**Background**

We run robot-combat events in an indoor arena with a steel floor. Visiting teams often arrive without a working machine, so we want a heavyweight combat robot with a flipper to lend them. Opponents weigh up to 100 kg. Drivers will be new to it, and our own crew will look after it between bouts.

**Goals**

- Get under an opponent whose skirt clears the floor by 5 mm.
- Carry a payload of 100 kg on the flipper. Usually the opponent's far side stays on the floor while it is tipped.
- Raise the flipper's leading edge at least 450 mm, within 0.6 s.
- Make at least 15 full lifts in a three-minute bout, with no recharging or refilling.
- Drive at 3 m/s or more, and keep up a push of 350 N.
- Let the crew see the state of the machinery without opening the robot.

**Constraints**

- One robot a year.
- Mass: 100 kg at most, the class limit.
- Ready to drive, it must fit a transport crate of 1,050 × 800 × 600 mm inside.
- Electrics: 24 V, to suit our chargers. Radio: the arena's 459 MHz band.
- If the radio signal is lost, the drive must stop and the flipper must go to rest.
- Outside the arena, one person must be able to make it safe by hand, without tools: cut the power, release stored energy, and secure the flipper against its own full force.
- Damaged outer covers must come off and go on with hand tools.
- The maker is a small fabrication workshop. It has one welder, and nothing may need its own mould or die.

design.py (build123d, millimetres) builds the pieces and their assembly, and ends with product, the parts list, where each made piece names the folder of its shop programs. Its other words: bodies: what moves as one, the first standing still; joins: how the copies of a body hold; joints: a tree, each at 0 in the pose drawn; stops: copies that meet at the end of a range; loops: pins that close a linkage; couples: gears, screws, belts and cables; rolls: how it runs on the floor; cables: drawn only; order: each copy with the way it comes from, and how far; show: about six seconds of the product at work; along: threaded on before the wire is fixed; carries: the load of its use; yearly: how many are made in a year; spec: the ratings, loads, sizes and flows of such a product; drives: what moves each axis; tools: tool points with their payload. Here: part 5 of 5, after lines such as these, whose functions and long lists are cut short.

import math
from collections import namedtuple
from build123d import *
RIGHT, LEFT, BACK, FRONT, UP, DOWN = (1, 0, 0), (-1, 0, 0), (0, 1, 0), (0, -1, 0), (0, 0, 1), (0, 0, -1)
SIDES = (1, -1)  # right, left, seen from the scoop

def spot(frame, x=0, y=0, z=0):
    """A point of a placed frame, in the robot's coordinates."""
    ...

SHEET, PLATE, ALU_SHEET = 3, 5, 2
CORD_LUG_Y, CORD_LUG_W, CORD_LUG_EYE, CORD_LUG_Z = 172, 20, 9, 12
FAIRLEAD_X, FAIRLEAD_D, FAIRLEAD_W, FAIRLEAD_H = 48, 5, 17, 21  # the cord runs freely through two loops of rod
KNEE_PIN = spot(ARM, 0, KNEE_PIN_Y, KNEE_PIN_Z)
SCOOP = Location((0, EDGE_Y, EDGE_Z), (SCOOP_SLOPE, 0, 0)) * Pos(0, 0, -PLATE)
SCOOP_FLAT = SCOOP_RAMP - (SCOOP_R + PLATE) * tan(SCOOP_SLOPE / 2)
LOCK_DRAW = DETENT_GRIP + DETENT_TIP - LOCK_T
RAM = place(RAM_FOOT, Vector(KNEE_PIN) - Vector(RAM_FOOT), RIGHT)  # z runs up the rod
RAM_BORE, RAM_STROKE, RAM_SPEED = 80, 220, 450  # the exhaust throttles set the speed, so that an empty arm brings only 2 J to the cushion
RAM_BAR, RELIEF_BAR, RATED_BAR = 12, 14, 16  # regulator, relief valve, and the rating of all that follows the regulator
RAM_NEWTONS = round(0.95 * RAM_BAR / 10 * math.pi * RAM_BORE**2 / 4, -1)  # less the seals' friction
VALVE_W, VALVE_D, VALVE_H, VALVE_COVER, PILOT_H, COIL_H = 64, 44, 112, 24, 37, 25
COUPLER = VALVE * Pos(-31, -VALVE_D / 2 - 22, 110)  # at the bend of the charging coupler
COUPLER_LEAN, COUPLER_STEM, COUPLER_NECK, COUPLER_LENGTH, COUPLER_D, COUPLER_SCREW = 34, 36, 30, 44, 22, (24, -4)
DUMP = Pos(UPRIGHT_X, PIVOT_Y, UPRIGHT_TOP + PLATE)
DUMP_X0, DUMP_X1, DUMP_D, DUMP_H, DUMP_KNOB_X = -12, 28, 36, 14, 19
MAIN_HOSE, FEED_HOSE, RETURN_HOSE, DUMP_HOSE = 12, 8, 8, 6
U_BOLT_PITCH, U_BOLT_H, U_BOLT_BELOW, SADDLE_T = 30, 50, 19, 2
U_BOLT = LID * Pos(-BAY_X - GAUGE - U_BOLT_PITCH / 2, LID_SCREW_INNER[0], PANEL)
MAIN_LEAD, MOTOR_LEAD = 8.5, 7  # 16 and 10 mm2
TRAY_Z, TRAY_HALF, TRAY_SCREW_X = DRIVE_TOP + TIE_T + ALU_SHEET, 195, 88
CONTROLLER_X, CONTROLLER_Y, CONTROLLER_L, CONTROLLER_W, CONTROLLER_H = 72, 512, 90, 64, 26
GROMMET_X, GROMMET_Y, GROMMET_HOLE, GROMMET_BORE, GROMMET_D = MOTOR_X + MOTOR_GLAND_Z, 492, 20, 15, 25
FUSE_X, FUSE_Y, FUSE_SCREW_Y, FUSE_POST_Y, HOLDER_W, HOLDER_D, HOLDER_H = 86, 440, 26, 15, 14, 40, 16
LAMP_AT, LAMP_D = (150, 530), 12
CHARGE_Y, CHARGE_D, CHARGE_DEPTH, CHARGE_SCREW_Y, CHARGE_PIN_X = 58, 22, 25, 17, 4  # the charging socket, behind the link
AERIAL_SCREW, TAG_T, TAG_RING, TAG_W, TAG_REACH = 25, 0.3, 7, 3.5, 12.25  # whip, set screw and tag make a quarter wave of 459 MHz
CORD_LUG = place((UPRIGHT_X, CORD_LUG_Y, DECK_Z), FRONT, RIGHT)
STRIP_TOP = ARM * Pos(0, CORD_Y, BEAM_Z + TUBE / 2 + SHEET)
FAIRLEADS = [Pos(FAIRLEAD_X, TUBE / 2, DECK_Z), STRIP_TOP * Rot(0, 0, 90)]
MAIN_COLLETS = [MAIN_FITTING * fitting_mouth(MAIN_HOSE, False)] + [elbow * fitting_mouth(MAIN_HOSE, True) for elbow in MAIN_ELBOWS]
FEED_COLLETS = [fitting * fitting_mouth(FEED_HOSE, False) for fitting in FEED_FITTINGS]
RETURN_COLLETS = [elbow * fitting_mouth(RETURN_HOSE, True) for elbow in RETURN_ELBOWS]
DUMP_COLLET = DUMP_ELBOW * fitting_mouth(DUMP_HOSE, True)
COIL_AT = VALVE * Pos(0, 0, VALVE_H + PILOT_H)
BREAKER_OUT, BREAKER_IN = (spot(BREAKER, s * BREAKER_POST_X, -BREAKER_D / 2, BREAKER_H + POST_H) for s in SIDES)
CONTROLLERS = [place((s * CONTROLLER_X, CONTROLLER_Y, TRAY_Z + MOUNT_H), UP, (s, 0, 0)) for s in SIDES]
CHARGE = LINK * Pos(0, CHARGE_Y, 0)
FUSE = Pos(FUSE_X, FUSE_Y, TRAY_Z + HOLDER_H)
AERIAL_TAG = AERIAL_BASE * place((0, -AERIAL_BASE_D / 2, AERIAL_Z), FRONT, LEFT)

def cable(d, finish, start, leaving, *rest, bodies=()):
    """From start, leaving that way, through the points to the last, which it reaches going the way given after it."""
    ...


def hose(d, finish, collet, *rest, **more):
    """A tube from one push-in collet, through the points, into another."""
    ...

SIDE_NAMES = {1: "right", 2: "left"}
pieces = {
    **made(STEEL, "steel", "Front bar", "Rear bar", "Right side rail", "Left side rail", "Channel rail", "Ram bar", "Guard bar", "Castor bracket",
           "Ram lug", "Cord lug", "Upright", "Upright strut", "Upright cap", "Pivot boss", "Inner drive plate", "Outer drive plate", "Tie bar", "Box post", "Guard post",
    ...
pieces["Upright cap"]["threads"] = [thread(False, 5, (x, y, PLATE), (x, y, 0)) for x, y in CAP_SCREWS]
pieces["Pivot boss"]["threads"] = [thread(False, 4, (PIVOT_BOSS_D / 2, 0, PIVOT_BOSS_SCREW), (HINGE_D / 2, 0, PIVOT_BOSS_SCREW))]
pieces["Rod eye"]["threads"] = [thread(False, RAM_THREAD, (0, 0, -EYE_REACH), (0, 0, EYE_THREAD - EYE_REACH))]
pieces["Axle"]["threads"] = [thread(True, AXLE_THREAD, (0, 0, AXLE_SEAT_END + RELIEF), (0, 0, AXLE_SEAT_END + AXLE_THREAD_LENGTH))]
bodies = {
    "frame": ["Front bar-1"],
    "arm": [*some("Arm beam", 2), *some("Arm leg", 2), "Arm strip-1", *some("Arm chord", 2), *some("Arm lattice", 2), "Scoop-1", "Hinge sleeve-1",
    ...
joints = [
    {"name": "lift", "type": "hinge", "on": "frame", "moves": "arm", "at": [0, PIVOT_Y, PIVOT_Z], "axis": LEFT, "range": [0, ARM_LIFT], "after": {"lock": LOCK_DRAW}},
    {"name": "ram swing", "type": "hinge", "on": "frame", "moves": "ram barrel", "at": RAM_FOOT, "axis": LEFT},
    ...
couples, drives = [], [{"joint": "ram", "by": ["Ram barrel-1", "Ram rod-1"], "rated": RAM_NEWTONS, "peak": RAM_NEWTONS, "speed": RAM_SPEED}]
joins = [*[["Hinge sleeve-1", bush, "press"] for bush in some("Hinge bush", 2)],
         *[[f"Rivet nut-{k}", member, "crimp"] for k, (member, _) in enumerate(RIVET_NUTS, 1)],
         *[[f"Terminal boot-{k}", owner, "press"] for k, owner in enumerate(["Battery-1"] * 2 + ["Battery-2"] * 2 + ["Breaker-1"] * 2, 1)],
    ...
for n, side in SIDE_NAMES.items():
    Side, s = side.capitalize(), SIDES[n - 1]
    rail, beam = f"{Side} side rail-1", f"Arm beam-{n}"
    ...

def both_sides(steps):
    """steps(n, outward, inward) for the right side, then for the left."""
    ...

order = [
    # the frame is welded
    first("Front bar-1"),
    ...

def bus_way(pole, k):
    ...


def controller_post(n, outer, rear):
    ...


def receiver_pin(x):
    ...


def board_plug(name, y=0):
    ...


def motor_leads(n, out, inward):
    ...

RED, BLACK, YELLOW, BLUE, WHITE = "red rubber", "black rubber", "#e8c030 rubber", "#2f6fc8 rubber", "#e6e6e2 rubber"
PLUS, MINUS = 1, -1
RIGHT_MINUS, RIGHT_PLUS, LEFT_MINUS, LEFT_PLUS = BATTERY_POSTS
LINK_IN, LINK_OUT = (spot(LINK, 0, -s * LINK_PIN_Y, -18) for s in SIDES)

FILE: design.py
CHARGE_PLUS, CHARGE_MINUS = (spot(CHARGE, s * CHARGE_PIN_X, 0, -CHARGE_DEPTH) for s in SIDES)
FUSE_IN, FUSE_OUT = (spot(FUSE, 0, -s * FUSE_POST_Y) for s in SIDES)
CORD_HOOK = [spot(U_BOLT, x, y, U_BOLT_H + z) for x, y, z in ((-4, 10, 2), (0, 0, -7.5), (6, -9, 2))]
CORD_EYE = spot(CORD_LUG, 0, CORD_LUG_Z, PLATE / 2)
CORD_OVER = [spot(STRIP_TOP, x, 0, z) for x, z in ((-46, 5), (-15, 11), (15, 12), (48, 6))]

# 24 V, 78 A rated and 190 A peak: two 12 V 12 Ah batteries in series -> 100 A thermal breaker -> 200 A link -> 250 A bus block, in 16 mm2.
#   The breaker sits 150 mm from the battery's plus, and boots cover the six posts. Pulling the link cuts the drives and the valve.
#   The wheels slip at about 100 A; a three-minute bout takes 3 Ah. The frame carries no current.
# Charging, 3.6 A: with the link out, through the fused socket in the roof, between the breaker's side of the link and the bus block's minus.
# Each motor (39 A rated, 95 A peak): its 120 A controller, in 10 mm2 from the bus and down through a grommet. It brakes electrically; no encoders.
#   The controller limits the current to 95 A, and folds back to 39 A after 5 s, so that a jammed wheel burns nothing.
# 24 V, 0.4 A: from the bus through the 3 A blade fuse, which guards the thin leads to the weapon board and the power lamp (20 mA).
# Valve coil (24 V, 0.33 A): the MOSFET of the weapon board, behind the board's 2 A fuse, by a two-core lead.
#   The board's ATtiny85 fires it while the third channel's pulse is over 1.7 ms; without pulse or power the valve drives the arm down.
# 5 V, 30 mA: the weapon board's regulator feeds the receiver, whose three channels go to the two controllers and the board.
# Aerial: the core of the receiver's coaxial lead is soldered to the tag on the whip's set screw.
# Only the batteries' own leads lie in their way out. Ring terminals, plugs and the ties that bundle the leads are not drawn
cables = [
    cable(MAIN_LEAD, BLACK, RIGHT_MINUS, UP, (0, 344.5, 233), LEFT_PLUS, DOWN),
    cable(MAIN_LEAD, RED, RIGHT_PLUS, UP, (17, 274, 227), (-7, 258, 232), (-22, 246, 209), BREAKER_IN, DOWN),
    cable(MAIN_LEAD, RED, BREAKER_OUT, UP, (14, 252.5, 165), (50, 252, 204), (130, 252, 212), (172, 270, 250), (172, 278, 380), LINK_IN, UP),
    cable(MAIN_LEAD, RED, LINK_OUT, DOWN, (160, 322, 408), (136, 376, 392), (84, 404, 378), bus_way(PLUS, 0), DOWN),
    cable(MAIN_LEAD, BLACK, LEFT_MINUS, UP, (-25, 281, 218), (-42, 300, 275), (-46, 360, 335), (-24, 408, 366), (18, 416, 370), bus_way(MINUS, 0), DOWN),
    cable(3, RED, LINK_IN, DOWN, (176, 298, 430), (174, 334, 420), CHARGE_PLUS, UP),
    cable(3, BLACK, CHARGE_MINUS, DOWN, (148, 374, 412), (72, 422, 386), bus_way(MINUS, 1), DOWN),
    cable(MOTOR_LEAD, RED, bus_way(PLUS, 4), UP, (47, 478, 372), controller_post(1, 0, 0), DOWN),
    cable(MOTOR_LEAD, BLACK, bus_way(MINUS, 4), UP, (26, 490, 384), controller_post(1, 0, 1), DOWN),
    cable(MOTOR_LEAD, RED, bus_way(PLUS, 3), UP, (13, 470, 402), controller_post(2, 0, 0), DOWN),
    cable(MOTOR_LEAD, BLACK, bus_way(MINUS, 3), UP, (-4, 478, 378), controller_post(2, 0, 1), DOWN),
    *both_sides(motor_leads),
    cable(3, RED, bus_way(PLUS, 2), UP, (73, 428, 352), FUSE_IN, DOWN),
    cable(2, RED, FUSE_OUT, UP, (95, 451, 340), (106, 437, 328), board_plug("supply", 2.5), RIGHT),
    cable(2, BLACK, bus_way(MINUS, 2), UP, (78, 434, 358), (106, 429.5, 328), board_plug("supply", -2.5), RIGHT),
    *[cable(2, finish, start, UP, over, (146, 492 + 14 * pole, 350), (GROMMET_X, GROMMET_Y + 5.5 * pole, 330), (GROMMET_X, GROMMET_Y + 5.5 * pole, 300),
            (LAMP_AT[0] + 2 * pole, 512, 270), (LAMP_AT[0] + 2 * pole, LAMP_AT[1], TRAY_Z - 24), UP)
      for finish, pole, start, over in ((RED, PLUS, FUSE_OUT, (104, 466, 359)), (BLACK, MINUS, bus_way(MINUS, 1), (100, 440, 365)))],
    cable(3, YELLOW, receiver_pin(3), UP, (6, 392, 396), (40, 440, 408), (CONTROLLER_X, 468, 356), spot(CONTROLLERS[0], 0, -CONTROLLER_W / 2, 18), BACK),
    cable(3, YELLOW, receiver_pin(-3), UP, (-2, 390, 404), (-40, 440, 392), (-CONTROLLER_X, 466, 352), spot(CONTROLLERS[1], 0, CONTROLLER_W / 2, 18), BACK),
    cable(3, RED, receiver_pin(10), UP, (34, 396, 378), (84, 440, 344), (104, 448, 326), board_plug("radio"), RIGHT),
    cable(3, BLACK, receiver_pin(-10), UP, (-28, 376, 392), (-62, 310, 428), (-86, 244, 446), (-94, 214, 462), (-86, 196, 474), spot(AERIAL_TAG, TAG_REACH), RIGHT),
    cable(4, BLACK, board_plug("coil"), LEFT, (102, 404, 326), (116, 380, 326), (140, 356, 324), (138, 270, 322), (104, 232, 316), (94, 180, 304), (98, 125, 296),
          (124, 80, 284), spot(COIL_AT, -6, 0, COIL_H + 3), DOWN),
    # CO2: regulator -> tank -> valve -> both ends of the ram, the charging line, and the yellow line to the dump valve.
    # The ram's hoses hang in loops that keep their length as it swings.
    hose(FEED_HOSE, BLACK, FEED_COLLETS[0], (-140, 330, 335), (-96, 300, 292), (-50, 256, 276), (10, 251, 276), (76, 251, 290), FEED_COLLETS[1]),
    hose(MAIN_HOSE, BLACK, MAIN_COLLETS[0], (177, 98, 264), MAIN_COLLETS[1]),
    hose(MAIN_HOSE, BLACK, MAIN_COLLETS[2], (95, 101, 187), (74, 133, 276), (22, 164, 270), spot(RAM, -3, 76, 101), MAIN_COLLETS[3],
         bodies=["frame"] * 4 + ["ram barrel"] * 2),
    hose(RETURN_HOSE, BLACK, RETURN_COLLETS[0], (85, 91, 140), (72, 94, 211), spot(RAM, 42, 54, 241), RETURN_COLLETS[1], bodies=["frame"] * 3 + ["ram barrel"] * 2),
    hose(FEED_HOSE, BLACK, FEED_COLLETS[2], (112, 42, 274), COUPLER * Pos(0, 0, COUPLER_STEM)),
    cable(DUMP_HOSE, "#f0cc48 plastic", spot(DUMP_COLLET), UP, (110, 160, 340), (104, 194, 357), (106, 234, 371), (111, 249, 397),
          (114, 229, 430), (104, 218, 457), spot(DUMP, DUMP_X1 - 4, 0, DUMP_H / 2), (-1, 0, 0.3)),
    # The white elastic cord brings the arm down when the gas is dumped. It is held only at its ends, by a taped loop round the U-bolt and a knot at its lug,
    # and slides through both fairleads. It is just taut with the arm down, and stretched by 75% at full lift; shock cord bears 100%.
    cable(6, WHITE, CORD_OVER[0], (-1, 0.2, -0.2), *CORD_HOOK, *CORD_OVER, (54, 2, 300), (52, 0, 190), (FAIRLEAD_X, 1, 130), spot(FAIRLEADS[0], z=FAIRLEAD_H - 8), (53, 70, 110), CORD_EYE, BACK,
          bodies=["arm"] + ["frame"] * 3 + ["arm"] * 4 + ["frame"] * 6),
    cable(10, BLACK, CORD_OVER[0], Vector(CORD_OVER[1]) - Vector(CORD_OVER[0]), CORD_OVER[1], RIGHT, bodies=["arm"] * 2),
]

product = {
    "name": "Heavyweight combat robot with a pneumatic lifting arm",
    "yearly": 1,
    "pieces": pieces,
    "bodies": bodies,
    "joins": joins,
    "joints": joints,
    "stops": [{"joint": "ram", "at": 0, "between": ["Ram rod-1", "Ram barrel-1"]}, {"joint": "ram", "at": RAM_STROKE, "between": ["Ram rod-1", "Ram barrel-1"]}],
    "loops": [{"between": ["ram rod", "arm"], "at": KNEE_PIN, "axis": RIGHT}],
    "couples": couples,
    "drives": drives,
    "tools": [{"on": "Scoop-1", "at": spot(SCOOP, 0, SCOOP_FLAT / 2, PLATE), "payload_kg": 100}],
    # An opponent rests on its far edge and puts half its weight on the scoop. Over about 103 kg amid the raised scoop, or 95 kg at its edge, the arm would raise the robot's own tail instead.
    "carries": [{"on": ["Scoop-1"], "newtons": 981}],
    "rolls": {"along": FRONT, "wheels": [[f"{side} {joint}", f"{piece}-{n}"] for n, side in SIDE_NAMES.items() for joint, piece in (("wheel", "Tyre"), ("castor", "Castor wheel"))]},
    "cables": cables,
    "order": order,  # the wheel and motor chains run open: the link is pulled, the gas dumped and the lock pin put in before the robot is handled
    "show": [{"move": {"lock": LOCK_DRAW}, "seconds": 0.5},
             {"move": {"roll": 500}, "seconds": 1.2}, {"move": {"ram": RAM_STROKE}, "seconds": 0.6}, {"move": {"roll": 750}, "seconds": 0.9},
             {"move": {"ram": 0}, "seconds": 1}, {"move": {"roll": 650, "right swivel": 180, "left swivel": -180}, "seconds": 0.7}, {"move": {"roll": 0}, "seconds": 1.6}],
    "spec": {"size": [914, 711, 508], "grams": 82300, "volts": 24,
             "work": [{"drive": "ram", "by": "fluid", "out": "lift", "travel": 45, "newtons": 660000, "rated": RAM_NEWTONS}],
             "flows": [{"of": "CO2", "bar": RAM_BAR, "in": spot(FEED_COLLETS[1], z=-2), "out": spot(MAIN_COLLETS[0], z=-2), "bore": 4}]},
}
